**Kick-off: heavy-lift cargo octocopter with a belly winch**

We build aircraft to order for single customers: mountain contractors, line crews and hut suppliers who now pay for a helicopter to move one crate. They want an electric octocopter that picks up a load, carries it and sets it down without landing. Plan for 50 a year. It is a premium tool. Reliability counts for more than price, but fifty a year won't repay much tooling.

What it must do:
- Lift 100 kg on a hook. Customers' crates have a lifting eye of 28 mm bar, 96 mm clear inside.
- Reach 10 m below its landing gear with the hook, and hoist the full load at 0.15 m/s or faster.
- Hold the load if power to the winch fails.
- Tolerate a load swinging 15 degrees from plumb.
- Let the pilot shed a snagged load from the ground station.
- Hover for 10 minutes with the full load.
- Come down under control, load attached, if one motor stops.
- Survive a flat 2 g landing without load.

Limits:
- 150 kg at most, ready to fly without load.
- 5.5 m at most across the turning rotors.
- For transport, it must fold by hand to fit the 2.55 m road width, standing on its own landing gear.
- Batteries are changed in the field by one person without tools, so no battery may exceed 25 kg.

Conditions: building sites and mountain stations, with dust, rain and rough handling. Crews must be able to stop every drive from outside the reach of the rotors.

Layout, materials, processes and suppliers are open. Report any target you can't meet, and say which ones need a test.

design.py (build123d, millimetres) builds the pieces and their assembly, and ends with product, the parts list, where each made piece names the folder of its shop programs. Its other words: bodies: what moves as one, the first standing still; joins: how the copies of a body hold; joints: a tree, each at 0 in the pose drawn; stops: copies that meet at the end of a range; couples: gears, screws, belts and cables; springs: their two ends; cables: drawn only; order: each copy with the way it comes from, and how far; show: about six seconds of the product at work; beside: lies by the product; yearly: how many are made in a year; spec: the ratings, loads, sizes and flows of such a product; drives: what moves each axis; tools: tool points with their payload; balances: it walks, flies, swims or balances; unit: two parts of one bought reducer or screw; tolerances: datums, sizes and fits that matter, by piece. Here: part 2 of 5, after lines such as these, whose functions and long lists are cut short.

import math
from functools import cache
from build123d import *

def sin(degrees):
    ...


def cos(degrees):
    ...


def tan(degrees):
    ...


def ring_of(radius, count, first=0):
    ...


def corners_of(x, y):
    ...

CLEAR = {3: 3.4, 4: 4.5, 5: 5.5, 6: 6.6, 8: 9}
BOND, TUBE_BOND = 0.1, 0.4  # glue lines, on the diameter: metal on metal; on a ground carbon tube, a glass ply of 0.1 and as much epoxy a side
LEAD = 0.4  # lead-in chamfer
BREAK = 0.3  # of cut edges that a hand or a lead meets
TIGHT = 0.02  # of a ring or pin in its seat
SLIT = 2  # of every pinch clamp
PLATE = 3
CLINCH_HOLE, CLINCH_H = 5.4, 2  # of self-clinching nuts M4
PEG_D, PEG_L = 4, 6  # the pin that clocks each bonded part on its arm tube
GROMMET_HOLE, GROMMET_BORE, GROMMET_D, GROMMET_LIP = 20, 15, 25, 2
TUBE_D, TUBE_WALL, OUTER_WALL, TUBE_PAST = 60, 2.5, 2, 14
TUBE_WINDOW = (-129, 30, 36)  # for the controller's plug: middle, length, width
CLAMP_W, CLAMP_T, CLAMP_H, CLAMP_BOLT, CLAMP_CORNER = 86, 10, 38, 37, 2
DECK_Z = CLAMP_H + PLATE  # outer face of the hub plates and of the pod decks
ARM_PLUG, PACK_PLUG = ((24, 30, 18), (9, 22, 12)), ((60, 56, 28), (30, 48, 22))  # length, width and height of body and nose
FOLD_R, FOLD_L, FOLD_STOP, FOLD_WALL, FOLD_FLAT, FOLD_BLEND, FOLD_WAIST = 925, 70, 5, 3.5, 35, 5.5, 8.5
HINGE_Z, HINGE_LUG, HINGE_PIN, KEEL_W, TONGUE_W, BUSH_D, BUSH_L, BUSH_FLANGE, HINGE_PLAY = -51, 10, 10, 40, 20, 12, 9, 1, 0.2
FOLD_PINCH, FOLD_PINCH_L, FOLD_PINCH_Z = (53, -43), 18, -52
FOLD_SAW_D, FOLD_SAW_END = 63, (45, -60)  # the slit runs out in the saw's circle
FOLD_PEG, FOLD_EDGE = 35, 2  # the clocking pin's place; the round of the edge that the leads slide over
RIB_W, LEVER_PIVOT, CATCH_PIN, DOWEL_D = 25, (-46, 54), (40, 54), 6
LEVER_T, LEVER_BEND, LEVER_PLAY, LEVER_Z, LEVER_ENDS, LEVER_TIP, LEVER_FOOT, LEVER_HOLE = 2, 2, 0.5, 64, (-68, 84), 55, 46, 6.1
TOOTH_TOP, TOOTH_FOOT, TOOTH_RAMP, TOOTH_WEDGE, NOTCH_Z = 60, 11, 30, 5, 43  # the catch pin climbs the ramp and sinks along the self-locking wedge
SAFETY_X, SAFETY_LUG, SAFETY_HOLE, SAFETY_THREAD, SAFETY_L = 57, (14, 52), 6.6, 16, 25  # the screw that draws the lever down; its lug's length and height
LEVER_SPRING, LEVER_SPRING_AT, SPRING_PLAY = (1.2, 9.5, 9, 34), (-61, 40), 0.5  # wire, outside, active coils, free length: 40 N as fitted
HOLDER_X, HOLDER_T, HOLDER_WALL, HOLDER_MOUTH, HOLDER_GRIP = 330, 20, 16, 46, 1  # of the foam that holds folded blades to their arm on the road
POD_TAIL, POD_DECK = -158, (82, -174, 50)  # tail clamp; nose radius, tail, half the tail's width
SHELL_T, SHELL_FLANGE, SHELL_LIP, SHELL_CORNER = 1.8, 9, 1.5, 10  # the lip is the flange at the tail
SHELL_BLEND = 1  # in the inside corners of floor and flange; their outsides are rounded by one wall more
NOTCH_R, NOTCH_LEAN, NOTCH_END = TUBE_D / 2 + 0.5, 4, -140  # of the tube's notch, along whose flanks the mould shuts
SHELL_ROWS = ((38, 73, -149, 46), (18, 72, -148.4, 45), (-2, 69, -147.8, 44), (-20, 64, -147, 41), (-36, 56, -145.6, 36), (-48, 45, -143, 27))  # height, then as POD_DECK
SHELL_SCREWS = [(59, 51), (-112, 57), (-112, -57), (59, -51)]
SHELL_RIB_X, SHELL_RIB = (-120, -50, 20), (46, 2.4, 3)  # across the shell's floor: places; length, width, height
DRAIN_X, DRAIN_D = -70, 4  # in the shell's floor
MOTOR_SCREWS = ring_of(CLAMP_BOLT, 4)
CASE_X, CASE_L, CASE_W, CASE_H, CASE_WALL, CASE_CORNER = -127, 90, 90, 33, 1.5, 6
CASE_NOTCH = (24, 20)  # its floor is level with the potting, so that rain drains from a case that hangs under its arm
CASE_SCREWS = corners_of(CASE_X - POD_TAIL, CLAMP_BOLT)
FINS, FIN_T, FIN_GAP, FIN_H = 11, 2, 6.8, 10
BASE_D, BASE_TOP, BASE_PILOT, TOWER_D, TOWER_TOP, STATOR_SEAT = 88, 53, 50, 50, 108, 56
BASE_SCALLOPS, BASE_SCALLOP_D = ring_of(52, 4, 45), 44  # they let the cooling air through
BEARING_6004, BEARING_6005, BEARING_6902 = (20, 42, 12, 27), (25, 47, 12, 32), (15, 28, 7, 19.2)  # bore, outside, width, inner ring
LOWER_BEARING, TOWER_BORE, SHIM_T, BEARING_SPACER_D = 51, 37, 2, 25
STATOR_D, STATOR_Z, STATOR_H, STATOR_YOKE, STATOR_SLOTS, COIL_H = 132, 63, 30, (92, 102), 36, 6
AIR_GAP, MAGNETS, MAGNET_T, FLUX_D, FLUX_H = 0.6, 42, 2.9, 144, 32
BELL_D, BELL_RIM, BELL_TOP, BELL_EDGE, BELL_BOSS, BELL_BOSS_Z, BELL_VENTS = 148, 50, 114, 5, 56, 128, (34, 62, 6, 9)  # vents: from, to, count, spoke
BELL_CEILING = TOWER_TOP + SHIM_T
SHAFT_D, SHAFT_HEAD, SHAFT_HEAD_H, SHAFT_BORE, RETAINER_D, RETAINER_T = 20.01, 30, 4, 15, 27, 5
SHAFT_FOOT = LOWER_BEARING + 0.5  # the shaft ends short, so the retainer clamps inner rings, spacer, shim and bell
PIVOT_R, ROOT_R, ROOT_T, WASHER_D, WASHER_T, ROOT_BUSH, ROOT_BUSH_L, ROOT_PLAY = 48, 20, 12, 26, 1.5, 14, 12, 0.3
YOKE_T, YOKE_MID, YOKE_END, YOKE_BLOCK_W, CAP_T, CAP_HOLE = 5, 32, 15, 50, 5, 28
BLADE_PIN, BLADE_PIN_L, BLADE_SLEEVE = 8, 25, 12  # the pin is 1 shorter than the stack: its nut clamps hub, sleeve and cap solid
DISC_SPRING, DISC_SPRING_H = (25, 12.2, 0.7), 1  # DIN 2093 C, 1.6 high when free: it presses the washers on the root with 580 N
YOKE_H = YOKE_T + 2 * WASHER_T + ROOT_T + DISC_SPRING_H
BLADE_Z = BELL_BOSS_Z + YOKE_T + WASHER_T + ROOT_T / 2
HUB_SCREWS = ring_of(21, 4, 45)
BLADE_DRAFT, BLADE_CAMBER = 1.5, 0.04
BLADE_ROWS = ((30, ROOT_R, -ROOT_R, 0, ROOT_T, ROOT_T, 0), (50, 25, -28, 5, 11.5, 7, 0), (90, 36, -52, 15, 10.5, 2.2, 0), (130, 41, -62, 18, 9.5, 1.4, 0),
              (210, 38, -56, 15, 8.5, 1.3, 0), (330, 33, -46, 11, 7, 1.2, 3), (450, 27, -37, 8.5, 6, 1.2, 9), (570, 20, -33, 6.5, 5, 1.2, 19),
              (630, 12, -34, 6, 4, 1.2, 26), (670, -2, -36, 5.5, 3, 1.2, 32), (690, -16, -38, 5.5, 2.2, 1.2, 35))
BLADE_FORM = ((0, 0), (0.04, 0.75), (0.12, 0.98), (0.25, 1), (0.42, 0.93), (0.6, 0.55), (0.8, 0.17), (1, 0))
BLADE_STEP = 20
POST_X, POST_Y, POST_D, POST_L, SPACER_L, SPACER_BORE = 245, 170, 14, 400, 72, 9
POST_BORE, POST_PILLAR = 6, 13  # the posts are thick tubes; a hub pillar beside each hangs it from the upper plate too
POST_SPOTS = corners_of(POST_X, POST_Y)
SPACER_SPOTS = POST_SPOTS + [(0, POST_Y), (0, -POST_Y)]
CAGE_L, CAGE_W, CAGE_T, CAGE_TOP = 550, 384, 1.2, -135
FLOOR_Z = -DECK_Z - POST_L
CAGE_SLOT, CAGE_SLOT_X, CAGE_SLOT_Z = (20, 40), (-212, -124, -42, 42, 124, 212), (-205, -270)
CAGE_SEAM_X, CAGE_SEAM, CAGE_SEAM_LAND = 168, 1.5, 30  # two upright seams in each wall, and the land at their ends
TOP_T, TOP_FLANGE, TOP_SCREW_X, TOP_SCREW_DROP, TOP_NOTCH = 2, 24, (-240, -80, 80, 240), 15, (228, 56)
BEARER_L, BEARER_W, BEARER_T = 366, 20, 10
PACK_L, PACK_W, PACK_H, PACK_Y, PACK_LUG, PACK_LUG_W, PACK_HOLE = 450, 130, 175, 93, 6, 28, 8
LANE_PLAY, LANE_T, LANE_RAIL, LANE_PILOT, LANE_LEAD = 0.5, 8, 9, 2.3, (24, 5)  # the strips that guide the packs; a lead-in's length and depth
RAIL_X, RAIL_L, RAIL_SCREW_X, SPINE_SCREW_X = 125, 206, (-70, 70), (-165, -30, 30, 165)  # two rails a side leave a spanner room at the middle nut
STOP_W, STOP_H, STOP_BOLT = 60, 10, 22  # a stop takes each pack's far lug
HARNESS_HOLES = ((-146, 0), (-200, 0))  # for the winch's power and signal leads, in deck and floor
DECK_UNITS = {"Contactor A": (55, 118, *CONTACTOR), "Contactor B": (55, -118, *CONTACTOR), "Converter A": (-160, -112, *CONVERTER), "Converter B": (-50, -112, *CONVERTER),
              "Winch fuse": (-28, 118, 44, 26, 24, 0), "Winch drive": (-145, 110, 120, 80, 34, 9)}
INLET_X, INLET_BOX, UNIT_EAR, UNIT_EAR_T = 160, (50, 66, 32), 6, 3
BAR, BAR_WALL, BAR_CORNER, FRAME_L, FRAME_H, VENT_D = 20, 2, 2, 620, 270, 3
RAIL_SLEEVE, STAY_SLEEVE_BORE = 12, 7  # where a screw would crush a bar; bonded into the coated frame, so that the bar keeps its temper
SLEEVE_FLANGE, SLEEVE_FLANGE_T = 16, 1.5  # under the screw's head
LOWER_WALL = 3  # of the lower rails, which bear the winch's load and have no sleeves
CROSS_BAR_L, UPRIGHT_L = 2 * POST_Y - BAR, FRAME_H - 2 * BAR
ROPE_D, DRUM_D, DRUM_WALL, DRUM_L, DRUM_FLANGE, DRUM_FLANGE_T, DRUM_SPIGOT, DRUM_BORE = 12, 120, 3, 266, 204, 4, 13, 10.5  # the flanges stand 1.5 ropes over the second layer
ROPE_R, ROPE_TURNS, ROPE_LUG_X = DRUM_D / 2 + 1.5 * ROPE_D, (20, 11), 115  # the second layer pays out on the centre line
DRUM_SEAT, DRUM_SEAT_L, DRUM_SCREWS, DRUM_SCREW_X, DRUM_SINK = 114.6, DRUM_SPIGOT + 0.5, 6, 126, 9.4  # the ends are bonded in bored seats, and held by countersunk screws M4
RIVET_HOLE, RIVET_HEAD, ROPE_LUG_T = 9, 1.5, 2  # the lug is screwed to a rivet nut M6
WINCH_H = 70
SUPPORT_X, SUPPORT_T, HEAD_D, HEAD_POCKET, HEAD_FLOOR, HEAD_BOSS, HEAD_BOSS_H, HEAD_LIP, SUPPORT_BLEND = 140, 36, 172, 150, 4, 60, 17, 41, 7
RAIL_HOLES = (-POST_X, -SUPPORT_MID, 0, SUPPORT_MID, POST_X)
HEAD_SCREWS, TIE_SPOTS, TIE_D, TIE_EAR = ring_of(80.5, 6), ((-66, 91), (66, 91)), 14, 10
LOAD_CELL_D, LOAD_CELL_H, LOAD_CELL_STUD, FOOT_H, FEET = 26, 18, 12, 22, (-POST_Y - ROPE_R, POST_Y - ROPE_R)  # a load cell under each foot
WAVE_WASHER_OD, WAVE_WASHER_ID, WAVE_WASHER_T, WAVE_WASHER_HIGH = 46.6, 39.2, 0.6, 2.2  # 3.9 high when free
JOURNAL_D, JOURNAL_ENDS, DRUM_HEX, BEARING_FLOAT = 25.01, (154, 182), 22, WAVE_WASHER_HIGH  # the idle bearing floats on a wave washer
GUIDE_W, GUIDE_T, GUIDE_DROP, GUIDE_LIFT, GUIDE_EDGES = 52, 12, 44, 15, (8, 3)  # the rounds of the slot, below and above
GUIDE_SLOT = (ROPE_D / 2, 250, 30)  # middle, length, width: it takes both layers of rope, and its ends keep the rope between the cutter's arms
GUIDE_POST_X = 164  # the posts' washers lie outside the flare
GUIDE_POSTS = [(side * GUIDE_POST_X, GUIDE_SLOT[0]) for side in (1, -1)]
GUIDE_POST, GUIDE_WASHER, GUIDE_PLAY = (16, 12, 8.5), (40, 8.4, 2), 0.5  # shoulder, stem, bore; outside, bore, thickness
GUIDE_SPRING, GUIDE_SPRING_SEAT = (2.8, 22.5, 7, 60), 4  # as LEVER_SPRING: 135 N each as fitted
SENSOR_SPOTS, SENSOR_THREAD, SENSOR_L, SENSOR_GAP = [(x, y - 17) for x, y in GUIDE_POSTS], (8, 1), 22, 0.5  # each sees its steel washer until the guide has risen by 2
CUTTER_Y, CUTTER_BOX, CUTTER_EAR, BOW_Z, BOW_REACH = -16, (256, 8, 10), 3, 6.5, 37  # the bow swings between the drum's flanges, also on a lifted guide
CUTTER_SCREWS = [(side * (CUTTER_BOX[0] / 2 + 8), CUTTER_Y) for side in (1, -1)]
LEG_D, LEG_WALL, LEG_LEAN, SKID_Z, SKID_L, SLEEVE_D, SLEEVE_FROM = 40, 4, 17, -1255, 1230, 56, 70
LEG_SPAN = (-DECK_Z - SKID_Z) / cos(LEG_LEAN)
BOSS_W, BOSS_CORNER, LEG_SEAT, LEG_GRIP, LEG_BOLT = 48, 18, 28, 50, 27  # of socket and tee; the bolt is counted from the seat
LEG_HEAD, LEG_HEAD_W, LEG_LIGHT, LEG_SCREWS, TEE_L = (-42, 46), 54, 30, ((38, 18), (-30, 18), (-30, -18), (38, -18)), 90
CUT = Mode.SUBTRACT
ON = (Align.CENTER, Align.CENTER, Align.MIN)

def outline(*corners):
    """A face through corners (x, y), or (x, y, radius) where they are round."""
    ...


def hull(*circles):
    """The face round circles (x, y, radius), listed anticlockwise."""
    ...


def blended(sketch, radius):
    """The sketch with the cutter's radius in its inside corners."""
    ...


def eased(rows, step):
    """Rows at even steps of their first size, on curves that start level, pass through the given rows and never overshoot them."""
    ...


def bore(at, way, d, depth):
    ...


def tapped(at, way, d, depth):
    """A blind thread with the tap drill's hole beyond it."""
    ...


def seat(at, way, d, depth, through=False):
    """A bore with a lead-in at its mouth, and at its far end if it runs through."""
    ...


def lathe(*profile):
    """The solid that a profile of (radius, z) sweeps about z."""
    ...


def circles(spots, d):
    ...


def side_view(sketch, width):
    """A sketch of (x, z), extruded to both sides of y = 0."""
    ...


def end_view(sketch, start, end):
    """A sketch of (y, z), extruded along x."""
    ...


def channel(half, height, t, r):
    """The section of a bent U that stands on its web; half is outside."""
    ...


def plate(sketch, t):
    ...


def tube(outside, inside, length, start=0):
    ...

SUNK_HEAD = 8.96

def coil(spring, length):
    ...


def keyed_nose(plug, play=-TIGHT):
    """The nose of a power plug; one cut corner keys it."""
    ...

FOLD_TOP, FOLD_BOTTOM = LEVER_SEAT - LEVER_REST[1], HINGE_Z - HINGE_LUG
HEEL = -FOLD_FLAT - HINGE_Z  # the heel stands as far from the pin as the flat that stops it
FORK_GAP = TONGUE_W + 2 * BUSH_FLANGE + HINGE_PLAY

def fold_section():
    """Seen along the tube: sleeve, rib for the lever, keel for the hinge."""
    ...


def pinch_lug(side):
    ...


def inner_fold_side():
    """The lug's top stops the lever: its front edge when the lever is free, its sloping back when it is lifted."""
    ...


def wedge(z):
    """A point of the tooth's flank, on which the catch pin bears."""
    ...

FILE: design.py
def outer_fold_side(tongue=True):
    lug, crest, (length, top) = HINGE_Z + HINGE_LUG, wedge(TOOTH_TOP), SAFETY_LUG
    near, far = SAFETY_X - length / 2, SAFETY_X + length / 2
    heel = ((28, -FOLD_FLAT, FOLD_BLEND), (8, FOLD_BOTTOM, HINGE_LUG), (-HEEL, FOLD_BOTTOM), (-HEEL, HINGE_Z - 2), (-8, lug, 3), (0, lug, FOLD_BLEND)) if tongue else ((0, -FOLD_FLAT),)
    tooth = (TOOTH_FOOT, FOLD_FLAT, FOLD_BLEND), (TOOTH_FOOT, TOOTH_TOP - (crest[0] - TOOTH_FOOT) * tan(TOOTH_RAMP), 4), (*crest, 1.5), (*wedge(NOTCH_Z), FOLD_BLEND)
    return outline(*pinch_lug(1), *heel, (0, FOLD_FLAT), *tooth, (near, NOTCH_Z, FOLD_BLEND), (near, top, 2), (far, top, 2), (far, FOLD_FLAT, FOLD_BLEND), (FOLD_L, FOLD_FLAT))


def fold_cuts(side):
    """What both halves share: tube seat, cable way, clocking pin, slit and pinch screw."""
    x, z, r = side * FOLD_PINCH[0], FOLD_PINCH[1], TUBE_D / 2 - TUBE_WALL
    way = Plane((0, 0, 0), z_dir=(side, 0, 0)) * lathe((0, -1), (r + FOLD_EDGE, -1), (r + FOLD_EDGE, 0), (r, 0, FOLD_EDGE), (r, FOLD_L), (0, FOLD_L))
    with BuildSketch() as slit:
        with Locations((side * (FOLD_SAW_END[0] + FOLD_L / 2), FOLD_SAW_END[1])):
            SlotCenterToCenter(FOLD_L, FOLD_SAW_D)
    return [seat((side * FOLD_L, 0, 0), (-side, 0, 0), TUBE_D + TUBE_BOND, FOLD_L - FOLD_STOP), way, bore((side * FOLD_PEG, 0, 0), (0, 1, 0), PEG_D - TIGHT, TUBE_D), side_view(slit.sketch, SLIT),
            bore((x, 0, z), (0, 1, 0), CLEAR[6], KEEL_W / 2), bore((x, 0, z), (0, -1, 0), 6, KEEL_W / 2)]


def cross_hole(at, d):
    return bore((at[0], -KEEL_W / 2, at[1]), (0, 1, 0), d, KEEL_W)


def make_inner_fold():
    with BuildPart() as half:
        add(end_view(fold_section(), -FOLD_L, HINGE_LUG))
        add(side_view(inner_fold_side(), 2 * TUBE_D), mode=Mode.INTERSECT)
        with Locations((0, 0, -FOLD_FLAT)):
            Box(FOLD_L, FORK_GAP, FOLD_L, align=(Align.CENTER, Align.CENTER, Align.MAX), mode=CUT)
        add(fold_cuts(-1) + [cross_hole((0, HINGE_Z), HINGE_PIN + 0.02), cross_hole(LEVER_PIVOT, DOWEL_D - TIGHT)], mode=CUT)
        add(bore((LEVER_SPRING_AT[0], 0, LEVER_SPRING_AT[1]), (0, 0, 1), LEVER_SPRING[1] + SPRING_PLAY, FOLD_TOP), mode=CUT)
    return half.part


def make_outer_fold():
    with BuildPart() as half:
        add(side_view(outer_fold_side(False), 2 * TUBE_D))
        add(side_view(outer_fold_side(), TONGUE_W))
        add(end_view(fold_section(), -HEEL, FOLD_L), mode=Mode.INTERSECT)
        add(fold_cuts(1) + [cross_hole((0, HINGE_Z), BUSH_D), tapped((SAFETY_X, 0, SAFETY_LUG[1]), (0, 0, -1), 5, SAFETY_THREAD)], mode=CUT)
    return half.part


LEVER_HALF, LEVER_SPRING_L = RIB_W / 2 + LEVER_PLAY + LEVER_T, LEVER_Z - LEVER_SPRING_AT[1]


def lever_cheek():
    """The corners of its free edge, from tail to tip."""
    tail, tip = LEVER_ENDS
    return (tail, LEVER_FOOT, 8), (SAFETY_X - 4, LEVER_FOOT, 8), (SAFETY_X + 8, LEVER_TIP, 8), (tip, LEVER_TIP, 2)


def make_lock_lever():
    """A link between pivot and catch pin. Its spring snaps it over the tooth; the safety screw draws it down the wedge, with 3.7 of travel left for wear."""
    top = LEVER_Z + LEVER_T
    with BuildPart() as lever:
        add(end_view(Pos(0, top) * Rot(0, 0, 180) * channel(LEVER_HALF, top - LEVER_FOOT, LEVER_T, LEVER_BEND), *LEVER_ENDS))
        add(side_view(outline((LEVER_ENDS[0], top), *lever_cheek(), (LEVER_ENDS[1], top)), 4 * LEVER_HALF), mode=Mode.INTERSECT)
        add([side_view(hole, 4 * LEVER_HALF) for hole in circles([LEVER_PIVOT, CATCH_PIN], LEVER_HOLE)], mode=CUT)
        with Locations((SAFETY_X, 0)):
            Hole(SAFETY_HOLE / 2)
    return lever.part


def make_lever_spring():
    return coil(LEVER_SPRING, LEVER_SPRING_L)


def holder_sketch():
    """Seen along the arm: a jaw for the tube, and a slit from each side for a folded blade."""
    _, front, back, pitch, thick, *_ = next(row for row in BLADE_ROWS if row[0] == HOLDER_X)
    r, middle, chord = TUBE_D / 2 + HOLDER_WALL, (front + back) / 2, front - back
    with BuildSketch() as sketch:
        Circle(r)
        Rectangle(2 * HOLDER_WALL, BLADE_Z, align=(Align.CENTER, Align.MIN))
        with Locations((middle, BLADE_Z)):
            RectangleRounded(2 * PIVOT_R + chord / 2, 3 * HOLDER_WALL, 8)
        Circle(TUBE_D / 2 - HOLDER_GRIP, mode=CUT)
        add(outline((-HOLDER_MOUTH / 2, 0), (-HOLDER_MOUTH / 2, -TUBE_D / 2), (-TUBE_D / 2, -r), (TUBE_D / 2, -r), (HOLDER_MOUTH / 2, -TUBE_D / 2), (HOLDER_MOUTH / 2, 0)), mode=CUT)
        with Locations((middle + PIVOT_R, BLADE_Z), (middle - PIVOT_R, BLADE_Z)):
            SlotOverall(chord, thick - 2 * HOLDER_GRIP, rotation=pitch, mode=CUT)
    return sketch.sketch


def make_blade_holder():
    return plate(holder_sketch(), HOLDER_T)


def make_stow_strap():
    """Rolled up, with its buckle. On the road it goes round the eight folded arms and draws them onto their stops."""
    with BuildPart() as strap:
        add(tube(100, 20, 25))
        with Locations((58, 0)):
            Box(20, 40, 30, align=ON)
    return strap.part


# ---------------------------------------------------------------- motor pod
def teardrop(nose, tail, half, corner=SHELL_CORNER):
    return hull((0, 0, nose), (tail + corner, half - corner, corner), (tail + corner, corner - half, corner))


def pod_deck_sketch():
    nose, tail, half = POD_DECK
    with BuildSketch() as sketch:
        add(teardrop(nose, tail, half))
        Circle(BASE_PILOT / 2 + 0.15, mode=CUT)
        add(circles(MOTOR_SCREWS + [(CASE_X + x, y) for x, y in CASE_SCREWS], CLEAR[6]), mode=CUT)
        with Locations((CASE_X + 7, 0)):  # the leads rise here
            RectangleRounded(62, 56, 10, mode=CUT)
        for start in (20, 110, 200, 290):  # cooling air for the motor
            SlotArc(Edge.make_circle(57, Plane.XY, start, start + 50), 20, mode=CUT)
    return sketch.sketch


def make_pod_deck():
    with BuildPart() as deck:
        extrude(pod_deck_sketch(), PLATE)
        with Locations(*SHELL_SCREWS):
            Hole(3 / 2)
    return deck.part


def shell_edges(shape, z):
    """The edges of the curved wall that lie level at z."""
    walls = shape.faces().filter_by(GeomType.BSPLINE)
    return [edge for edge in walls.edges() if all(abs((edge @ share).Z - z) < 0.01 for share in (0, 0.5, 1))]


@cache
def shell_body():
    """The pod's outside, with the flange that meets the deck."""
    (top, nose, tail, half), floor = SHELL_ROWS[0], SHELL_ROWS[-1][0]
    with BuildPart() as body:
        loft([Pos(0, 0, z) * teardrop(*row) for z, *row in SHELL_ROWS])
        fillet(shell_edges(body, floor), SHELL_BLEND + SHELL_T)
        extrude(Pos(0, 0, top) * teardrop(nose + SHELL_FLANGE, tail - SHELL_LIP, half + SHELL_FLANGE), -SHELL_T)
        fillet(shell_edges(body, top - SHELL_T), SHELL_BLEND)
        with BuildSketch(Plane.XY.offset(floor)), Locations(*[(x, 0) for x in SHELL_RIB_X]):
            SlotOverall(*SHELL_RIB[:2], rotation=90)
        extrude(amount=-SHELL_RIB[2], taper=8)
    return body.part


@cache
def shell_room():
    """What the core forms: the room, and the face that meets the deck."""
    rows, floor, top = [], SHELL_ROWS[-1][0], SHELL_ROWS[0][0]
    for k, (z, nose, tail, half) in enumerate(SHELL_ROWS):
        above, below = SHELL_ROWS[max(k - 1, 0)], SHELL_ROWS[min(k + 1, len(SHELL_ROWS) - 1)]
        wall = SHELL_T * math.hypot(1, (above[1] - below[1]) / (above[0] - below[0]))
        rows.append(Pos(0, 0, z + (k == 0)) * teardrop(nose - wall, tail + SHELL_T, half - wall, SHELL_CORNER - SHELL_T))
    with BuildPart() as room:
        loft(rows)
        split(bisect_by=Plane.XY.offset(floor + SHELL_T))
        fillet(shell_edges(room, floor + SHELL_T), SHELL_BLEND)
        extrude(Pos(0, 0, top) * teardrop(*POD_DECK), PLATE)
        fillet(shell_edges(room, top), SHELL_BLEND + SHELL_T)
    return room.part


def shell_notch():
    """The tube's way through the tail wall."""
    height = 2 * SHELL_ROWS[0][0]
    return end_view(hull((0, 0, NOTCH_R), (0, height, NOTCH_R + height * sin(NOTCH_LEAN))), POD_DECK[1], NOTCH_END)


def shell_pins():
    drain = bore((DRAIN_X, 0, SHELL_ROWS[-1][0]), (0, 0, 1), DRAIN_D, SHELL_T)
    return [drain, *[bore((x, y, SHELL_ROWS[0][0]), (0, 0, -1), CLEAR[3], SHELL_T) for x, y in SHELL_SCREWS]]


def make_pod_shell():
    with BuildPart() as shell:
        add(shell_body())
        add(shell_room(), mode=CUT)
        add(shell_notch(), mode=CUT)
        add(shell_pins(), mode=CUT)
    return shell.part


FIN_GAPS = [(k - (FINS - 2) / 2) * (FIN_T + FIN_GAP) for k in range(FINS - 1)]
CASE_ROOM_H, CASE_THREAD, POD_SOCKET = CASE_H - CASE_WALL, 14, (TUBE_WINDOW[0] - CASE_X, 0, -22)


def case_sketch():
    return outline(*[(x, y, CASE_CORNER) for x, y in corners_of(CASE_L / 2, CASE_W / 2)])


def case_room():
    """A cross, which leaves a boss for each screw."""
    x, y, bx, by = CASE_L / 2 - CASE_WALL, CASE_W / 2 - CASE_WALL, CASE_SCREWS[0][0] - 6, CASE_SCREWS[0][1] - 6
    quarter = [(x, by, 5.5), (bx, by, 5), (bx, y, 5.5)]
    return outline(*[(sx * a, sy * b, r) for sx, sy in corners_of(1, 1) for a, b, r in quarter[::sx * sy]])


def make_controller_case():
    with BuildPart() as case:
        extrude(case_sketch(), CASE_H + FIN_H)
        extrude(case_room(), CASE_ROOM_H, mode=CUT)
        with Locations(*[(0, y, CASE_H) for y in FIN_GAPS]):
            Box(CASE_L, FIN_GAP, FIN_H, align=ON, mode=CUT)
        with Locations((CASE_L / 2, 0)):  # for the three phase leads
            Box(4 * CASE_WALL, *CASE_NOTCH, align=ON, mode=CUT)
        add([tapped((x, y, 0), (0, 0, 1), 6, CASE_THREAD) for x, y in CASE_SCREWS], mode=CUT)
    return case.part


def make_controller_board():
    """It hangs from z = 0 by its transistors, with capacitors, phase terminals and the socket for the arm's plug below."""
    with BuildPart() as board:
        with Locations((0, 0, -3.8)):
            Box(78, 58, 1.6)
        with Locations((0, 0, -1.5)), GridLocations(12.5, 18, 6, 3):
            Box(10, 12, 3)
        with Locations((-3, 22.5, -12.4), (-3, -22.5, -12.4)):
            Cylinder(8, 40, rotation=(0, 90, 0))
        with Locations((15, 0, -7.6)):
            Box(12, 20, 6)
        with Locations(POD_SOCKET):
            Box(18, 28, 18, align=ON)
        add(Pos(POD_SOCKET) * Rot(0, 90, 0) * keyed_nose(ARM_PLUG), mode=CUT)
    return board.part


# ---------------------------------------------------------------- rotor motor
UPPER_BEARING, MOTOR_SEAT = TOWER_TOP - BEARING_6004[2], (BEARING_6004[1] - TIGHT) / 2
BASE_FOOT, FLUX_TOP = CLAMP_H + 0.5, STATOR_Z + (STATOR_H + FLUX_H) / 2
BASE_OUTSIDE = ((BASE_PILOT / 2 - LEAD, BASE_FOOT), (BASE_PILOT / 2, BASE_FOOT + LEAD), (BASE_PILOT / 2, DECK_Z), (BASE_D / 2, DECK_Z), (BASE_D / 2, BASE_TOP), (STATOR_SEAT / 2, BASE_TOP),
                (STATOR_SEAT / 2, STATOR_Z), (TOWER_D / 2, STATOR_Z), (TOWER_D / 2, TOWER_TOP - LEAD), (TOWER_D / 2 - LEAD, TOWER_TOP))
BASE_INSIDE = ((MOTOR_SEAT + LEAD, TOWER_TOP), (MOTOR_SEAT, TOWER_TOP - LEAD), (MOTOR_SEAT, UPPER_BEARING), (TOWER_BORE / 2, UPPER_BEARING), (TOWER_BORE / 2, LOWER_BEARING + BEARING_6004[2]),
               (MOTOR_SEAT, LOWER_BEARING + BEARING_6004[2]), (MOTOR_SEAT, BASE_FOOT + LEAD), (MOTOR_SEAT + LEAD, BASE_FOOT))


def make_motor_base():
    with BuildPart() as base:
        add(lathe(*BASE_OUTSIDE, *BASE_INSIDE))
        with Locations(*BASE_SCALLOPS):
            Hole(BASE_SCALLOP_D / 2)
        with Locations(*MOTOR_SCREWS):
            Hole(6 / 2)
    return base.part


BELL_SEAT, BELL_HOLE = (FLUX_D + BOND) / 2, (SHAFT_D - 2.5 * TIGHT) / 2
BELL_OUTSIDE = ((BELL_D / 2, BELL_RIM), (BELL_D / 2, BELL_TOP - BELL_EDGE), (BELL_D / 2 - BELL_EDGE, BELL_TOP), (BELL_BOSS / 2 + 3, BELL_TOP), (BELL_BOSS / 2, BELL_TOP + 3),
                (BELL_BOSS / 2, BELL_BOSS_Z - LEAD), (BELL_BOSS / 2 - LEAD, BELL_BOSS_Z))
BELL_INSIDE = ((BELL_HOLE, BELL_BOSS_Z), (BELL_HOLE, BELL_CEILING), (BELL_SEAT - 5, BELL_CEILING), (BELL_SEAT - 1, BELL_CEILING - 4), (BELL_SEAT - 1, FLUX_TOP), (BELL_SEAT, FLUX_TOP),
               (BELL_SEAT, BELL_RIM + LEAD), (BELL_SEAT + LEAD, BELL_RIM))


@cache
def bell_vents():
    inner, outer, count, spoke = BELL_VENTS
    with BuildSketch() as vents:
        Circle(outer)
        Circle(inner, mode=CUT)
        with PolarLocations(outer / 2, count):
            Rectangle(outer + 2, spoke, mode=CUT)
        fillet(vents.vertices(), 5.5)
    return vents.sketch


def make_motor_bell():
    with BuildPart() as bell:
        add(lathe(*BELL_OUTSIDE, *BELL_INSIDE))
        extrude(Pos(0, 0, BELL_CEILING) * bell_vents(), BELL_TOP - BELL_CEILING, mode=CUT)
        with Locations(*HUB_SCREWS):
            Hole(6 / 2)
    return bell.part


SHAFT_TOP, SHAFT_THREAD, SHAFT_HOLLOW = BELL_BOSS_Z + SHAFT_HEAD_H, 14, 60
SHAFT_PROFILE = ((0, SHAFT_FOOT), (SHAFT_D / 2 - LEAD, SHAFT_FOOT), (SHAFT_D / 2, SHAFT_FOOT + LEAD), (SHAFT_D / 2, BELL_BOSS_Z), (SHAFT_HEAD / 2, BELL_BOSS_Z),
                 (SHAFT_HEAD / 2, SHAFT_TOP - LEAD), (SHAFT_HEAD / 2 - LEAD, SHAFT_TOP), (0, SHAFT_TOP))


def make_motor_shaft():
    with BuildPart() as shaft:
        add(lathe(*SHAFT_PROFILE))
        add([tapped((0, 0, SHAFT_FOOT), (0, 0, 1), 8, SHAFT_THREAD), bore((0, 0, SHAFT_TOP), (0, 0, -1), SHAFT_BORE, SHAFT_HOLLOW)], mode=CUT)
    return shaft.part


BEARING_SPACER_L, BEARING_SPACER_BORE = UPPER_BEARING - LOWER_BEARING - BEARING_6004[2], BEARING_6004[0] + 0.2


def make_bearing_spacer():
    """As long as the land between the outer rings, so that clamping doesn't load the balls."""
    with BuildPart() as spacer:
        Cylinder(BEARING_SPACER_D / 2, BEARING_SPACER_L, align=ON)
        add(seat((0, 0, 0), (0, 0, 1), BEARING_SPACER_BORE, BEARING_SPACER_L, through=True), mode=CUT)
    return spacer.part


def make_bearing_retainer():
    return tube(RETAINER_D, CLEAR[8], RETAINER_T)


TOOTH_W, TOOTH_TIP = 4, 2


def make_stator_stack():
    """Toothed laminations on a spoked carrier."""
    with BuildPart() as stack:
        with BuildSketch():
            Circle(STATOR_D / 2)
            Circle(STATOR_D / 2 - TOOTH_TIP, mode=CUT)
            with PolarLocations(STATOR_D / 2, STATOR_SLOTS, 180 / STATOR_SLOTS):
                Rectangle(3 * TOOTH_TIP, 2.4, mode=CUT)
            with PolarLocations(STATOR_YOKE[1] / 2 - 1, STATOR_SLOTS):
                Rectangle((STATOR_D - STATOR_YOKE[1]) / 2, TOOTH_W, align=(Align.MIN, Align.CENTER))
            Circle(STATOR_YOKE[1] / 2)
            Circle(STATOR_YOKE[0] / 2, mode=CUT)
            with PolarLocations(STATOR_YOKE[0] / 4, 6):
                Rectangle(STATOR_YOKE[0] / 2 + 2, 4)
            Circle(STATOR_SEAT / 2)
            Circle((TOWER_D + BOND) / 2, mode=CUT)
        extrude(amount=STATOR_H)
    return stack.part


def make_stator_windings():
    """A coil on each tooth, and the ring that joins their ends."""
    start, length = STATOR_YOKE[1] / 2 + 0.5, (STATOR_D - STATOR_YOKE[1]) / 2 - TOOTH_TIP - 1
    with BuildSketch() as turn:
        with Locations((0, STATOR_H / 2)):
            SlotOverall(STATOR_H + 2 * COIL_H, 8.6, rotation=90)
            Rectangle(TOOTH_W, STATOR_H, mode=CUT)
    with BuildPart() as windings:
        with PolarLocations(0, STATOR_SLOTS):
            add(end_view(turn.sketch, start, start + length))
        add(tube(2 * start + 6, 2 * start - 4, 3, -COIL_H - 1))
    return windings.part


def make_magnet_ring():
    face = STATOR_D / 2 + AIR_GAP
    with BuildPart() as ring:
        with BuildSketch():
            Circle(FLUX_D / 2)
            Circle(face, mode=CUT)
            with PolarLocations(face, MAGNETS, 1):
                Rectangle(2 * MAGNET_T, 1.5, mode=CUT)
        extrude(amount=FLUX_H)
    return ring.part


# ---------------------------------------------------------------- rotor
PIVOTS, YOKE_BORE = ring_of(PIVOT_R, 2), SHAFT_HEAD + 0.1


def yoke_sketch():
    return hull((PIVOT_R, 0, YOKE_END), (0, 0, YOKE_MID), (-PIVOT_R, 0, YOKE_END), (0, 0, YOKE_MID))


def yoke_block():
    """Its flat ends stop the folded blades."""
    with BuildSketch() as sketch:
        Rectangle(2 * (PIVOT_R - ROOT_R - ROOT_PLAY), YOKE_BLOCK_W)
        Circle(YOKE_MID - 2, mode=Mode.INTERSECT)
    return sketch.sketch


def make_rotor_hub():
    with BuildPart() as hub:
        extrude(yoke_sketch(), YOKE_T)
        extrude(yoke_block(), YOKE_H)
        add(seat((0, 0, 0), (0, 0, 1), YOKE_BORE, YOKE_H, through=True), mode=CUT)
        with Locations(*HUB_SCREWS):
            Hole(CLEAR[6] / 2)
        with Locations(*PIVOTS):
            Hole((BLADE_PIN + 0.02) / 2)
    return hub.part


def cap_sketch():
    with BuildSketch() as sketch:
        add(yoke_sketch())
        add(circles(HUB_SCREWS, CLEAR[6]) + circles([(0, 0)], CAP_HOLE), mode=CUT)
    return sketch.sketch


def make_rotor_cap():
    with BuildPart() as cap:
        extrude(cap_sketch(), CAP_T)
        with Locations(*PIVOTS):
            Hole((BLADE_PIN + 0.02) / 2)
    return cap.part


BLADE_SLEEVE_L, BLADE_SLEEVE_BORE = YOKE_H - YOKE_T, BLADE_PIN + 0.05


def make_blade_sleeve():
    with BuildPart() as sleeve:
        Cylinder((BLADE_SLEEVE - TIGHT) / 2, BLADE_SLEEVE_L, align=ON)
        chamfer(sleeve.edges().sort_by(Axis.Z)[-1], LEAD / 2)
        Hole(BLADE_SLEEVE_BORE / 2)
    return sleeve.part


def make_disc_spring():
    """Drawn as fitted."""
    outside, inside, t = DISC_SPRING
    with BuildPart() as disc:
        add(lathe((outside / 2, 0), (outside / 2, t), (inside / 2, DISC_SPRING_H), (inside / 2, DISC_SPRING_H - t)))
    return disc.part


def aerofoil(row):
    """The points of a section's upper and lower side, from the leading edge back."""
    x, front, back, pitch, thick, edge, droop = row
    upper, lower, lean = [], [], edge * sin(BLADE_DRAFT) / cos(BLADE_DRAFT)
    for s, share in BLADE_FORM:
        y = front + s * (back - front)
        middle = y * sin(pitch) / cos(pitch) - droop + BLADE_CAMBER * (1 - edge / thick) * (front - back) * 4 * s * (1 - s)
        half = (edge + (thick - edge) * share) / 2
        upper.append((x, y - lean * (1 - 2 * s), middle + half))
        lower.append((x, y, middle - half))
    return upper, lower


def blade_section(upper, lower):
    steps = list(range(len(upper)))
    return Face(Wire([Edge.make_spline(upper, parameters=steps), Edge.make_line(upper[-1], lower[-1]), Edge.make_spline(lower[::-1], parameters=steps), Edge.make_line(lower[0], upper[0])]))


def root_outline(r):
    return outline((BLADE_ROWS[0][0], -r), (BLADE_ROWS[0][0], r), (-r, r, r), (-r, -r, r))


@cache
def make_upper_blade():
    """It turns anticlockwise seen from above; the origin is its pivot. Skins of 0.75 at 45 degrees and a spar on a foam core, and a root of solid laminate, drawn as one solid."""
    with BuildPart() as body:
        loft([Pos(0, 0, -ROOT_T / 2) * root_outline(ROOT_R), Pos(0, 0, ROOT_T / 2) * root_outline(ROOT_R - ROOT_T * sin(BLADE_DRAFT) / cos(BLADE_DRAFT))], ruled=True)
        loft([blade_section(*aerofoil(row)) for row in eased(BLADE_ROWS, BLADE_STEP)])
        Hole((ROOT_BUSH + BOND) / 2, ROOT_T)
    return body.part


def make_lower_blade():
    with BuildPart() as blade:
        add(make_upper_blade())
        mirror(about=Plane.XZ, mode=Mode.REPLACE)
    return blade.part


# ---------------------------------------------------------------- battery cage
CAGE_H = CAGE_TOP - FLOOR_Z + CAGE_T
PACK_SCREWS, STOP_SPOTS = [(POST_X, PACK_Y), (POST_X, -PACK_Y)], [(-POST_X, PACK_Y), (-POST_X, -PACK_Y)]
STOP_SCREWS = [(x, y + side * STOP_BOLT) for x, y in STOP_SPOTS for side in (1, -1)]
RAIL_Y, SPINE_Y = PACK_Y + PACK_W / 2 + LANE_PLAY + LANE_RAIL / 2, PACK_Y - PACK_W / 2 - LANE_PLAY
LANE_SCREWS = [(x + along, y) for x, y in corners_of(RAIL_X, RAIL_Y) for along in RAIL_SCREW_X] + [(x, 0) for x in SPINE_SCREW_X]
POST_THREAD = 20
UNIT_SCREWS = [(x + side * (length / 2 + UNIT_EAR), y) for x, y, length, *_ in DECK_UNITS.values() for side in (1, -1)]
UNIT_SCREWS += [(INLET_X, lane * PACK_Y + side * (INLET_BOX[1] / 2 + UNIT_EAR)) for lane in (1, -1) for side in (1, -1)]


def make_cage_post():
    with BuildPart() as post:
        Cylinder(POST_D / 2, POST_L, align=ON)
        Hole(POST_BORE / 2)
        add([tapped((0, 0, 0), (0, 0, 1), 8, POST_THREAD), tapped((0, 0, POST_L), (0, 0, -1), 8, POST_THREAD)], mode=CUT)
    return post.part


def cage_wall_holes():
    """As (x, height over the floor's underside)."""
    with BuildSketch() as holes:
        with Locations(*[(x, z - FLOOR_Z + CAGE_T) for x in CAGE_SLOT_X for z in CAGE_SLOT_Z]):
            SlotOverall(CAGE_SLOT[1], CAGE_SLOT[0], rotation=90)
        with Locations((CAGE_SEAM_X, CAGE_H / 2), (-CAGE_SEAM_X, CAGE_H / 2)):
            SlotOverall(CAGE_H - 2 * CAGE_SEAM_LAND, CAGE_SEAM, rotation=90)
        add(circles([(x, CAGE_H - TOP_SCREW_DROP) for x in TOP_SCREW_X], CLEAR[4]))
    return holes.faces()


def cage_floor_holes():
    with BuildSketch() as holes:
        add(circles(SPACER_SPOTS, CLEAR[8]) + circles(PACK_SCREWS + STOP_SCREWS, CLEAR[6]) + circles(LANE_SCREWS, CLEAR[3]) + circles(HARNESS_HOLES, GROMMET_HOLE))
        with GridLocations(POST_X, 2 * PACK_Y, 2, 2):  # air for the packs
            RectangleRounded(185, 100, 20)
    return holes.faces()


def make_battery_cage():
    with BuildPart() as cage:
        add(end_view(channel(CAGE_W / 2, CAGE_H, CAGE_T, CAGE_T), -CAGE_L / 2, CAGE_L / 2))
        add([side_view(hole, 2 * CAGE_W) for hole in cage_wall_holes()], mode=CUT)
        extrude(cage_floor_holes(), CAGE_T, dir=(0, 0, 1), mode=CUT)
    return cage.part

def cage_deck_holes():
    with BuildSketch() as holes:
        add(circles(POST_SPOTS, POST_D + 1) + circles(HARNESS_HOLES, GROMMET_HOLE))
        with Locations((CAGE_L / 2, 0), (-CAGE_L / 2, 0)):  # the legs pass here
            SlotOverall(CAGE_L - 2 * TOP_NOTCH[0], TOP_NOTCH[1])
        with Locations((CAGE_L / 2, PACK_Y), (CAGE_L / 2, -PACK_Y)):  # the packs' leads rise here
            RectangleRounded(64, 64, 12)
        with Locations((8, 0)):  # lightening
            RectangleRounded(266, 128, 30)
    return holes.faces()


def make_cage_deck():
    """Its top face is z = 0."""
    half = CAGE_W / 2 - CAGE_T
    with BuildPart() as deck:
        add(end_view(Rot(0, 0, 180) * channel(half, TOP_FLANGE, TOP_T, TOP_T), -CAGE_L / 2, CAGE_L / 2))
        extrude(cage_deck_holes() + circles(UNIT_SCREWS, CLINCH_HOLE), TOP_T, dir=(0, 0, -1), mode=CUT)
        add([bore((x, -half, -TOP_SCREW_DROP), (0, 1, 0), CLINCH_HOLE, 2 * half) for x in TOP_SCREW_X], mode=CUT)
    return deck.part


BEARER_THREADS = [(0, y) for _, y in PACK_SCREWS + STOP_SCREWS]


def make_floor_bearer():
    with BuildPart() as bearer:
        Box(BEARER_W, BEARER_L, BEARER_T, align=ON)
        with Locations((0, POST_Y), (0, -POST_Y)):
            Hole(CLEAR[8] / 2)
        with Locations(*BEARER_THREADS):
            Hole(6 / 2)
    return bearer.part


def make_frame_spacer():
    return tube(POST_D, SPACER_BORE, SPACER_L)


def lane_strip(sketch, pilots):
    with BuildPart() as strip:
        extrude(sketch, LANE_T)
        with Locations(*[(x, 0) for x in pilots]):
            Hole(LANE_PILOT / 2)
    return strip.part


def pack_rail_sketch():
    """The outer side of a lane, with a lead-in at each end."""
    end, half, (lead, depth) = RAIL_L / 2, LANE_RAIL / 2, LANE_LEAD
    return outline((-end, half), (-end, depth - half), (lead - end, -half), (end - lead, -half), (end, depth - half), (end, half))


def make_pack_rail():
    return lane_strip(pack_rail_sketch(), RAIL_SCREW_X)


def pack_spine_sketch():
    """A ladder between the lanes; the winch's leads drop through its windows."""
    nose, tail, (lead, depth) = CAGE_L / 2, -PACK_L / 2, LANE_LEAD
    rungs = (tail + LANE_RAIL / 2, *SPINE_SCREW_X, nose - 2 * lead)
    with BuildSketch() as sketch:
        add(outline((tail, SPINE_Y, 3), (tail, -SPINE_Y, 3), (nose - 2 * lead, -SPINE_Y), (nose, 2 * depth - SPINE_Y, 5), (nose, SPINE_Y - 2 * depth, 5), (nose - 2 * lead, SPINE_Y)))
        for a, b in zip(rungs, rungs[1:]):
            with Locations(((a + b) / 2, 0)):
                RectangleRounded(b - a - LANE_RAIL, 2 * SPINE_Y - 13, 5, mode=CUT)
    return sketch.sketch


def make_pack_spine():
    return lane_strip(pack_spine_sketch(), SPINE_SCREW_X)


def stop_sketch():
    return outline(*[(BEARER_W / 2 if x > 0 else -PACK_LUG_W / 2 - 6, y, 4) for x, y in corners_of(1, STOP_W / 2)])


def stop_pocket():
    """The lug's nose meets its back wall."""
    half = PACK_LUG_W / 2 + 2 * LANE_PLAY
    return outline(*[(BEARER_W if x > 0 else -PACK_LUG_W / 2, y, 7) for x, y in corners_of(1, half)])


def make_pack_stop():
    with BuildPart() as stop:
        extrude(stop_sketch(), STOP_H)
        extrude(stop_pocket(), PACK_LUG + LANE_PLAY, mode=CUT)
        with Locations((0, STOP_BOLT), (0, -STOP_BOLT)):
            Hole(CLEAR[6] / 2)
    return stop.part


def make_battery_pack():
    with BuildPart() as pack:
        Box(PACK_L, PACK_W, PACK_H, align=ON)
        fillet(pack.edges().filter_by(Axis.Z), 10)
        with BuildSketch():
            SlotCenterToCenter(2 * POST_X, PACK_LUG_W)
            add(circles(ring_of(POST_X, 2), PACK_HOLE), mode=CUT)
        extrude(amount=PACK_LUG)
        with BuildSketch(Plane.XY.offset(PACK_H / 2)):  # a handle at each end
            RectangleRounded(PACK_L + 70, 100, 16)
            RectangleRounded(PACK_L + 50, 80, 8, mode=CUT)
        extrude(amount=14)
    return pack.part


def make_arming_plug():
    with BuildPart() as plug:
        add(lathe((0, 0), (6, 0), (10, -20), (10, -62, 4), (0, -62)))
    return plug.part


# ---------------------------------------------------------------- legs
def boss_sketch():
    return outline(*[(x, y, BOSS_CORNER) for x, y in corners_of(BOSS_W / 2, BOSS_W / 2)])


def leg_head_sketch():
    return outline(*[(LEG_HEAD[x > 0], y, 8) for x, y in corners_of(1, LEG_HEAD_W / 2)])


LEG_FACE = Plane.XY.rotated((0, LEG_LEAN, 0))  # lies against the lower plate
LEG_THREAD = 15


def make_leg_socket():
    """z runs up the leg."""
    with BuildPart() as socket:
        extrude(Pos(0, 0, -LEG_SEAT) * leg_head_sketch(), 2 * LEG_SEAT)
        split(bisect_by=LEG_FACE, keep=Keep.BOTTOM)
        extrude(Pos(0, 0, -LEG_SEAT) * boss_sketch(), -LEG_GRIP)
        Hole(LEG_LIGHT / 2)
        add([seat((0, 0, -LEG_SEAT - LEG_GRIP), (0, 0, 1), LEG_D + TUBE_BOND, LEG_GRIP), bore((0, -BOSS_W, -LEG_SEAT - LEG_BOLT), (0, 1, 0), CLEAR[5], 2 * BOSS_W)], mode=CUT)
        for x, y in LEG_SCREWS:  # the outer threads run through
            at, way = LEG_FACE.from_local_coords((x, y, 0)), -LEG_FACE.z_dir
            add(bore(at, way, 6, 20) if x > 0 else tapped(at, way, 6, LEG_THREAD), mode=CUT)
    return socket.part


def tee_side():
    """Seen along the skid."""
    r, top = BOSS_W / 2, LEG_SEAT + LEG_GRIP
    return outline((-r, top), (-r, -r, r), (r, -r, r), (r, top))


def make_skid_tee():
    with BuildPart() as tee:
        add(side_view(tee_side(), BOSS_W))
        split(bisect_by=Plane.XY.offset(LEG_SEAT), keep=Keep.BOTTOM)
        extrude(Pos(0, 0, LEG_SEAT) * boss_sketch(), LEG_GRIP)
        add(bore((0, -TEE_L / 2, 0), (0, 1, 0), BOSS_W, TEE_L))
        add([seat((0, -TEE_L / 2, 0), (0, 1, 0), LEG_D + TUBE_BOND, TEE_L, through=True), seat((0, 0, LEG_SEAT + LEG_GRIP), (0, 0, -1), LEG_D + TUBE_BOND, LEG_GRIP),
             bore((0, -BOSS_W, LEG_SEAT + LEG_BOLT), (0, 1, 0), CLEAR[5], 2 * BOSS_W)], mode=CUT)
    return tee.part


def make_leg_tube():
    with BuildPart() as leg:
        add(tube(LEG_D, LEG_D - 2 * LEG_WALL, LEG_SPAN - 2 * LEG_SEAT, LEG_SEAT - LEG_SPAN))
        add([bore((0, -LEG_D, z), (0, 1, 0), CLEAR[5], 2 * LEG_D) for z in (-LEG_SEAT - LEG_BOLT, LEG_SEAT + LEG_BOLT - LEG_SPAN)], mode=CUT)
    return leg.part


def make_skid_tube():
    return tube(LEG_D, LEG_D - 2 * LEG_WALL, SKID_L, -SKID_L / 2)


def make_skid_sleeve():
    end, r = SKID_L / 2, SLEEVE_D / 2
    with BuildPart() as sleeve:
        add(lathe((LEG_D / 2, SLEEVE_FROM), (r, SLEEVE_FROM, 4), (r, end + 20, 18), (0, end + 20), (0, end), (LEG_D / 2, end)))
    return sleeve.part


# ---------------------------------------------------------------- winch frame
def box_bar(length, holes, wall=BAR_WALL):
    """Square tube along x, centred; holes are (x, way, diameter) through both walls."""
    with BuildPart() as bar:
        with BuildSketch(Plane.YZ):
            RectangleRounded(BAR, BAR, BAR_CORNER)
            Rectangle(BAR - 2 * wall, BAR - 2 * wall, mode=CUT)
        extrude(amount=length / 2, both=True)
        add([bore(Vector(x, 0, 0) - Vector(way) * BAR, way, d, 2 * BAR) for x, way, d in holes], mode=CUT)
    return bar.part


RAIL_DRILLING, STAY_BAR_DRILLING, VENT_DRILLING = [(x, (0, 0, 1), RAIL_SLEEVE + 0.1) for x in RAIL_HOLES[::2]], [(0, (0, 1, 0), RAIL_SLEEVE + 0.1), (CROSS_BAR_L / 4, (0, 1, 0), VENT_D)], [(0, (0, 1, 0), VENT_D)]
LOWER_DRILLING = RAIL_DRILLING + [(x, (0, 0, 1), CLEAR[8]) for x in RAIL_HOLES[1::2]]


def make_frame_rail():
    return box_bar(FRAME_L, RAIL_DRILLING)


def make_frame_lower_rail():
    return box_bar(FRAME_L, LOWER_DRILLING, LOWER_WALL)


def make_frame_cross_bar():
    return box_bar(CROSS_BAR_L, VENT_DRILLING)


def make_frame_stay_bar():
    """The upper cross bar; a leg's stay is screwed through its sleeve."""
    return box_bar(CROSS_BAR_L, STAY_BAR_DRILLING)


SLEEVE_SEAT = -BAR / 2 - SLEEVE_FLANGE_T
SLEEVE_OUTSIDE = ((RAIL_SLEEVE / 2 - LEAD / 2, BAR / 2), (RAIL_SLEEVE / 2, BAR / 2 - LEAD / 2), (RAIL_SLEEVE / 2, -BAR / 2), (SLEEVE_FLANGE / 2, -BAR / 2), (SLEEVE_FLANGE / 2, SLEEVE_SEAT))


def flanged_sleeve(hole):
    with BuildPart() as sleeve:
        add(lathe(*SLEEVE_OUTSIDE, (hole / 2, SLEEVE_SEAT), (hole / 2, BAR / 2)))
    return sleeve.part


def make_stay_sleeve():
    return flanged_sleeve(STAY_SLEEVE_BORE)


def make_frame_upright():
    return box_bar(UPRIGHT_L, VENT_DRILLING)


def make_rail_sleeve():
    return flanged_sleeve(CLEAR[8])


def make_tube_plug(wall=BAR_WALL):
    with BuildPart() as plug:
        with BuildSketch():
            RectangleRounded(BAR, BAR, 3)
        extrude(amount=3)
        with BuildSketch():
            Rectangle(BAR - 2 * wall + 3 * TIGHT, BAR - 2 * wall + 3 * TIGHT)
            Rectangle(BAR - 2 * wall - 2.4, BAR - 2 * wall - 2.4, mode=CUT)
        extrude(amount=-11)
    return plug.part


# ---------------------------------------------------------------- winch: z is the drum's axis, y points up
FOOT_THREAD, HEAD_THREAD, TIE_THREAD, GUIDE_THREAD = 14, 12, 18, 25
FOOT_Y, GUIDE_PAD = LOAD_CELL_H - WINCH_H, GUIDE_SLOT[0] - ROPE_R


@cache
def support_sketch():
    (front, rear), sole, r = FEET, -WINCH_H, LOAD_CELL_D / 2
    with BuildSketch() as sketch:
        add(outline((front - r, FOOT_Y, 2), (front + r + 3, FOOT_Y, SUPPORT_BLEND), (GUIDE_PAD - r - 1, sole, 5), (0, sole), (0, FOOT_Y), (rear + r, FOOT_Y, 2), (rear + r, FOOT_Y + FOOT_H, 6),
                    (HEAD_D / 4, 0), (-HEAD_D / 4, 0), (front - r, FOOT_Y + FOOT_H, 6)))
        Circle(HEAD_D / 2)
        for x, y in TIE_SPOTS:
            SlotCenterPoint((x / 2, y / 2), (x, y), 2 * TIE_EAR)
    return blended(sketch.sketch, SUPPORT_BLEND)


def support_window():
    """Lightening in the front foot."""
    return outline(*[(x, y, SUPPORT_BLEND) for x, y in ((FEET[0] + 16, -47), (-90, -64), (-90, -12), (FEET[0] + 16, -31))])


def bearing_seat(floating):
    """Bore and depth: the gear side's bearing is pressed home, the motor side's slides."""
    _, outside, width, _ = BEARING_6005
    return (outside + TIGHT, width + BEARING_FLOAT) if floating else (outside - TIGHT, width)


def winch_support(floating):
    """z = 0 faces the drum."""
    middle = SUPPORT_T / 2
    with BuildPart() as support:
        extrude(support_sketch(), SUPPORT_T)
        extrude(support_window(), SUPPORT_T, mode=CUT)
        add(bore((0, 0, HEAD_FLOOR), (0, 0, 1), HEAD_POCKET, SUPPORT_T), mode=CUT)
        Cylinder(HEAD_BOSS / 2, HEAD_BOSS_H, align=ON)
        Hole(HEAD_LIP / 2)
        add(seat((0, 0, 0), (0, 0, 1), *bearing_seat(floating)), mode=CUT)
        with Locations(*TIE_SPOTS):
            Hole(CLEAR[6] / 2)
        add([tapped((x, y, SUPPORT_T), (0, 0, -1), 5, HEAD_THREAD) for x, y in HEAD_SCREWS], mode=CUT)
        add([tapped((x, FOOT_Y, middle), (0, 1, 0), 8, FOOT_THREAD) for x in FEET], mode=CUT)
        add(tapped((GUIDE_PAD, -WINCH_H, GUIDE_POST_X - SUPPORT_X), (0, 1, 0), 8, GUIDE_THREAD), mode=CUT)
    return support.part


def make_gear_support():
    return winch_support(floating=False)


def make_motor_support():
    with BuildPart() as support:
        add(winch_support(floating=True))
        mirror(about=Plane.YZ, mode=Mode.REPLACE)
    return support.part


LOAD_CELL_THREAD = 12


def make_load_cell():
    """The foot stands on its stud, and the rail is screwed to its base: no screw bridges it."""
    with BuildPart() as cell:
        Cylinder(LOAD_CELL_D / 2, LOAD_CELL_H, align=ON)
        add(bore((0, 0, LOAD_CELL_H), (0, 0, 1), 8, LOAD_CELL_STUD))
        add(bore((0, 0, 0), (0, 0, 1), 8, LOAD_CELL_THREAD), mode=CUT)
    return cell.part


def wave_washer_edge(radius):
    wave = (WAVE_WASHER_HIGH - WAVE_WASHER_T) / 2
    return Edge.make_spline([(radius * cos(a), radius * sin(a), wave + wave * cos(3 * a)) for a in range(0, 360, 10)], periodic=True)


def make_wave_washer():
    with BuildPart() as washer:
        extrude(Face.make_surface_from_curves(wave_washer_edge(WAVE_WASHER_ID / 2), wave_washer_edge(WAVE_WASHER_OD / 2)), amount=WAVE_WASHER_T, dir=(0, 0, 1))
    return washer.part


def make_tie_bar():
    with BuildPart() as bar:
        Cylinder(TIE_D / 2, 2 * SUPPORT_X)
        add([tapped((0, 0, side * SUPPORT_X), (0, 0, -side), 6, TIE_THREAD) for side in (1, -1)], mode=CUT)
    return bar.part


def drum_screws(side, r):
    """Places round the drum at radius r, with z outward."""
    return [Plane((x, y, side * DRUM_SCREW_X), z_dir=(x, y, 0)) for x, y in ring_of(r, DRUM_SCREWS)]


def make_drum_barrel():
    r = CLEAR[4] / 2
    sunk = lathe((0, -2 * DRUM_WALL), (r, -2 * DRUM_WALL), (r, r - DRUM_SINK / 2), (DRUM_SINK / 2 + 1, 1), (0, 1))
    with BuildPart() as barrel:
        add(tube(DRUM_D, DRUM_D - 2 * DRUM_WALL, DRUM_L, -DRUM_L / 2))
        add(bore((0, 0, ROPE_LUG_X), (0, 1, 0), RIVET_HOLE, DRUM_D), mode=CUT)
        for side in (1, -1):
            add(seat((0, 0, side * DRUM_L / 2), (0, 0, -side), DRUM_SEAT, DRUM_SEAT_L), mode=CUT)
            add([at * sunk for at in drum_screws(side, DRUM_D / 2)], mode=CUT)
    return barrel.part


SPIGOT_R, SPIGOT_WALL, DRUM_SCREW_R = DRUM_SEAT / 2 - TIGHT, 6, (DRUM_D - DRUM_SINK + SUNK_HEAD) / 2


def drum_end_outside(end):
    spigot, inner, outer, r = SPIGOT_R, DRUM_L / 2, DRUM_L / 2 + DRUM_FLANGE_T, JOURNAL_D / 2
    return ((spigot - 1, inner - DRUM_SPIGOT), (spigot, inner - DRUM_SPIGOT + 1), (spigot, inner), (DRUM_FLANGE / 2 - 1, inner), (DRUM_FLANGE / 2, inner + 1), (DRUM_FLANGE / 2, outer - BREAK),
            (DRUM_FLANGE / 2 - BREAK, outer), (r + 3, outer), (r + 3, SUPPORT_X), (r, SUPPORT_X), (r, end - LEAD), (r - LEAD, end))


def drum_end_inside(end):
    return (DRUM_BORE / 2, end), (DRUM_BORE / 2, DRUM_L / 2), (SPIGOT_R - SPIGOT_WALL, DRUM_L / 2), (SPIGOT_R - SPIGOT_WALL, DRUM_L / 2 - DRUM_SPIGOT)


def drum_end(journal):
    with BuildPart() as end:
        add(lathe(*drum_end_outside(journal), *drum_end_inside(journal)))
        add([bore(at.origin, -at.z_dir, 4, SPIGOT_WALL + 1) for at in drum_screws(1, SPIGOT_R)], mode=CUT)
    return end.part


def make_drum_idle_end():
    return drum_end(JOURNAL_ENDS[0])


def drum_hexagon():
    """Its corners are round, so that the bearing passes over them."""
    return outline(*[(x, y, 3) for x, y in ring_of(DRUM_HEX / 2 / cos(30), 6)])


def make_drum_driven_end():
    """The hexagon has play in the reducer, which so takes torque only."""
    start, tip = JOURNAL_ENDS
    with BuildPart() as end:
        add(drum_end(tip))
        with BuildSketch(Plane.XY.offset(start)):
            Circle(JOURNAL_D)
            add(drum_hexagon(), mode=CUT)
        extrude(amount=tip - start, mode=CUT)
    return end.part


def make_rope_coil():
    """A full layer and half a second one; the inner end has a swaged lug. Each turn is a ring."""
    start, core = -DRUM_L / 2 + 1, DRUM_D / 2
    with BuildPart() as coil:
        with BuildSketch(Plane.XZ):
            for layer, turns in enumerate(ROPE_TURNS):
                middle = core + (layer + 0.5) * ROPE_D
                with Locations(*[(middle, start + (k + 0.5) * ROPE_D) for k in range(turns)]):
                    RegularPolygon(ROPE_D / 2, 8, major_radius=False, rotation=22.5)
        revolve(axis=Axis.Z)
        with Locations((0, core + RIVET_HEAD + ROPE_LUG_T / 2, ROPE_LUG_X - 4)):
            Box(14, ROPE_LUG_T, 24)
        add(bore((0, core + RIVET_HEAD, ROPE_LUG_X), (0, 1, 0), 6.4, ROPE_LUG_T), mode=CUT)
    return coil.part


GUIDE_FLOOR, GUIDE_SPRING_L, GUIDE_POST_L = GUIDE_T - GUIDE_SPRING_SEAT, GUIDE_DROP + GUIDE_SPRING_SEAT, GUIDE_DROP + GUIDE_T
GUIDE_POST_OUTSIDE = ((GUIDE_POST[1] / 2 - LEAD, 0), (GUIDE_POST[1] / 2, LEAD), (GUIDE_POST[1] / 2, GUIDE_FLOOR + GUIDE_LIFT), (GUIDE_POST[0] / 2, GUIDE_FLOOR + GUIDE_LIFT), (GUIDE_POST[0] / 2, GUIDE_POST_L))


def guide_sketch():
    return outline(*[(x, y + GUIDE_SLOT[0], 10) for x, y in corners_of(GUIDE_POST_X + 15, GUIDE_W / 2)])


def guide_slot():
    with BuildSketch() as slot:
        with Locations((0, GUIDE_SLOT[0])):
            SlotOverall(*GUIDE_SLOT[1:])
    return slot.sketch


def make_rope_guide():
    """A flared fairlead, the lowest thing that a swinging rope meets."""
    with BuildPart() as guide:
        extrude(guide_sketch(), GUIDE_T)
        extrude(guide_slot(), GUIDE_T, mode=CUT)
        for end, radius in zip((0, -1), GUIDE_EDGES):
            fillet(guide.faces().sort_by(Axis.Z)[end].inner_wires()[0].edges(), radius)
        with Locations(*[(x, y, GUIDE_T) for x, y in GUIDE_POSTS]):
            CounterBoreHole((GUIDE_POST[1] + GUIDE_PLAY) / 2, (GUIDE_SPRING[1] + SPRING_PLAY) / 2, GUIDE_SPRING_SEAT)
        with Locations(*SENSOR_SPOTS):
            Hole(SENSOR_THREAD[0] / 2)
        with Locations(*CUTTER_SCREWS):
            Hole(3 / 2)
    return guide.part


def make_guide_post():
    with BuildPart() as post:
        add(lathe(*GUIDE_POST_OUTSIDE, (GUIDE_POST[2] / 2, GUIDE_POST_L), (GUIDE_POST[2] / 2, 0)))
    return post.part


def make_guide_spring():
    return coil(GUIDE_SPRING, GUIDE_SPRING_L)


def make_limit_sensor():
    with BuildPart() as sensor:
        Cylinder(SENSOR_THREAD[0] / 2, SENSOR_L, align=ON)
    return sensor.part


def make_line_cutter():
    """The bar on top of the guide, which holds the bow's spring and its latch."""
    with BuildPart() as unit:
        with BuildSketch():
            with Locations((0, CUTTER_Y)):
                SlotCenterToCenter(math.dist(*CUTTER_SCREWS), CUTTER_BOX[1])
            add(circles(CUTTER_SCREWS, CLEAR[3]), mode=CUT)
        extrude(amount=CUTTER_EAR)
        with Locations((0, CUTTER_Y)):
            Box(*CUTTER_BOX, align=ON)
        add(bore((-CUTTER_BOX[0], CUTTER_Y, BOW_Z), (1, 0, 0), 3.1, 2 * CUTTER_BOX[0]), mode=CUT)
    return unit.part


def make_cutter_bow():
    """Drawn latched upright. Let go, it sweeps its hot wire across the whole slot."""
    x = CUTTER_BOX[0] / 2 + 0.2
    arm = hull((CUTTER_Y, BOW_Z, 3), (CUTTER_Y, BOW_Z + BOW_REACH, 1.5))
    with BuildPart() as bow:
        add([end_view(arm, x, x + 2), end_view(arm, -x - 2, -x)])
        add([bore((-x - 1, CUTTER_Y, BOW_Z + z), (1, 0, 0), d, 2 * x + 2) for z, d in ((0, 3), (BOW_REACH, 1))])
    return bow.part
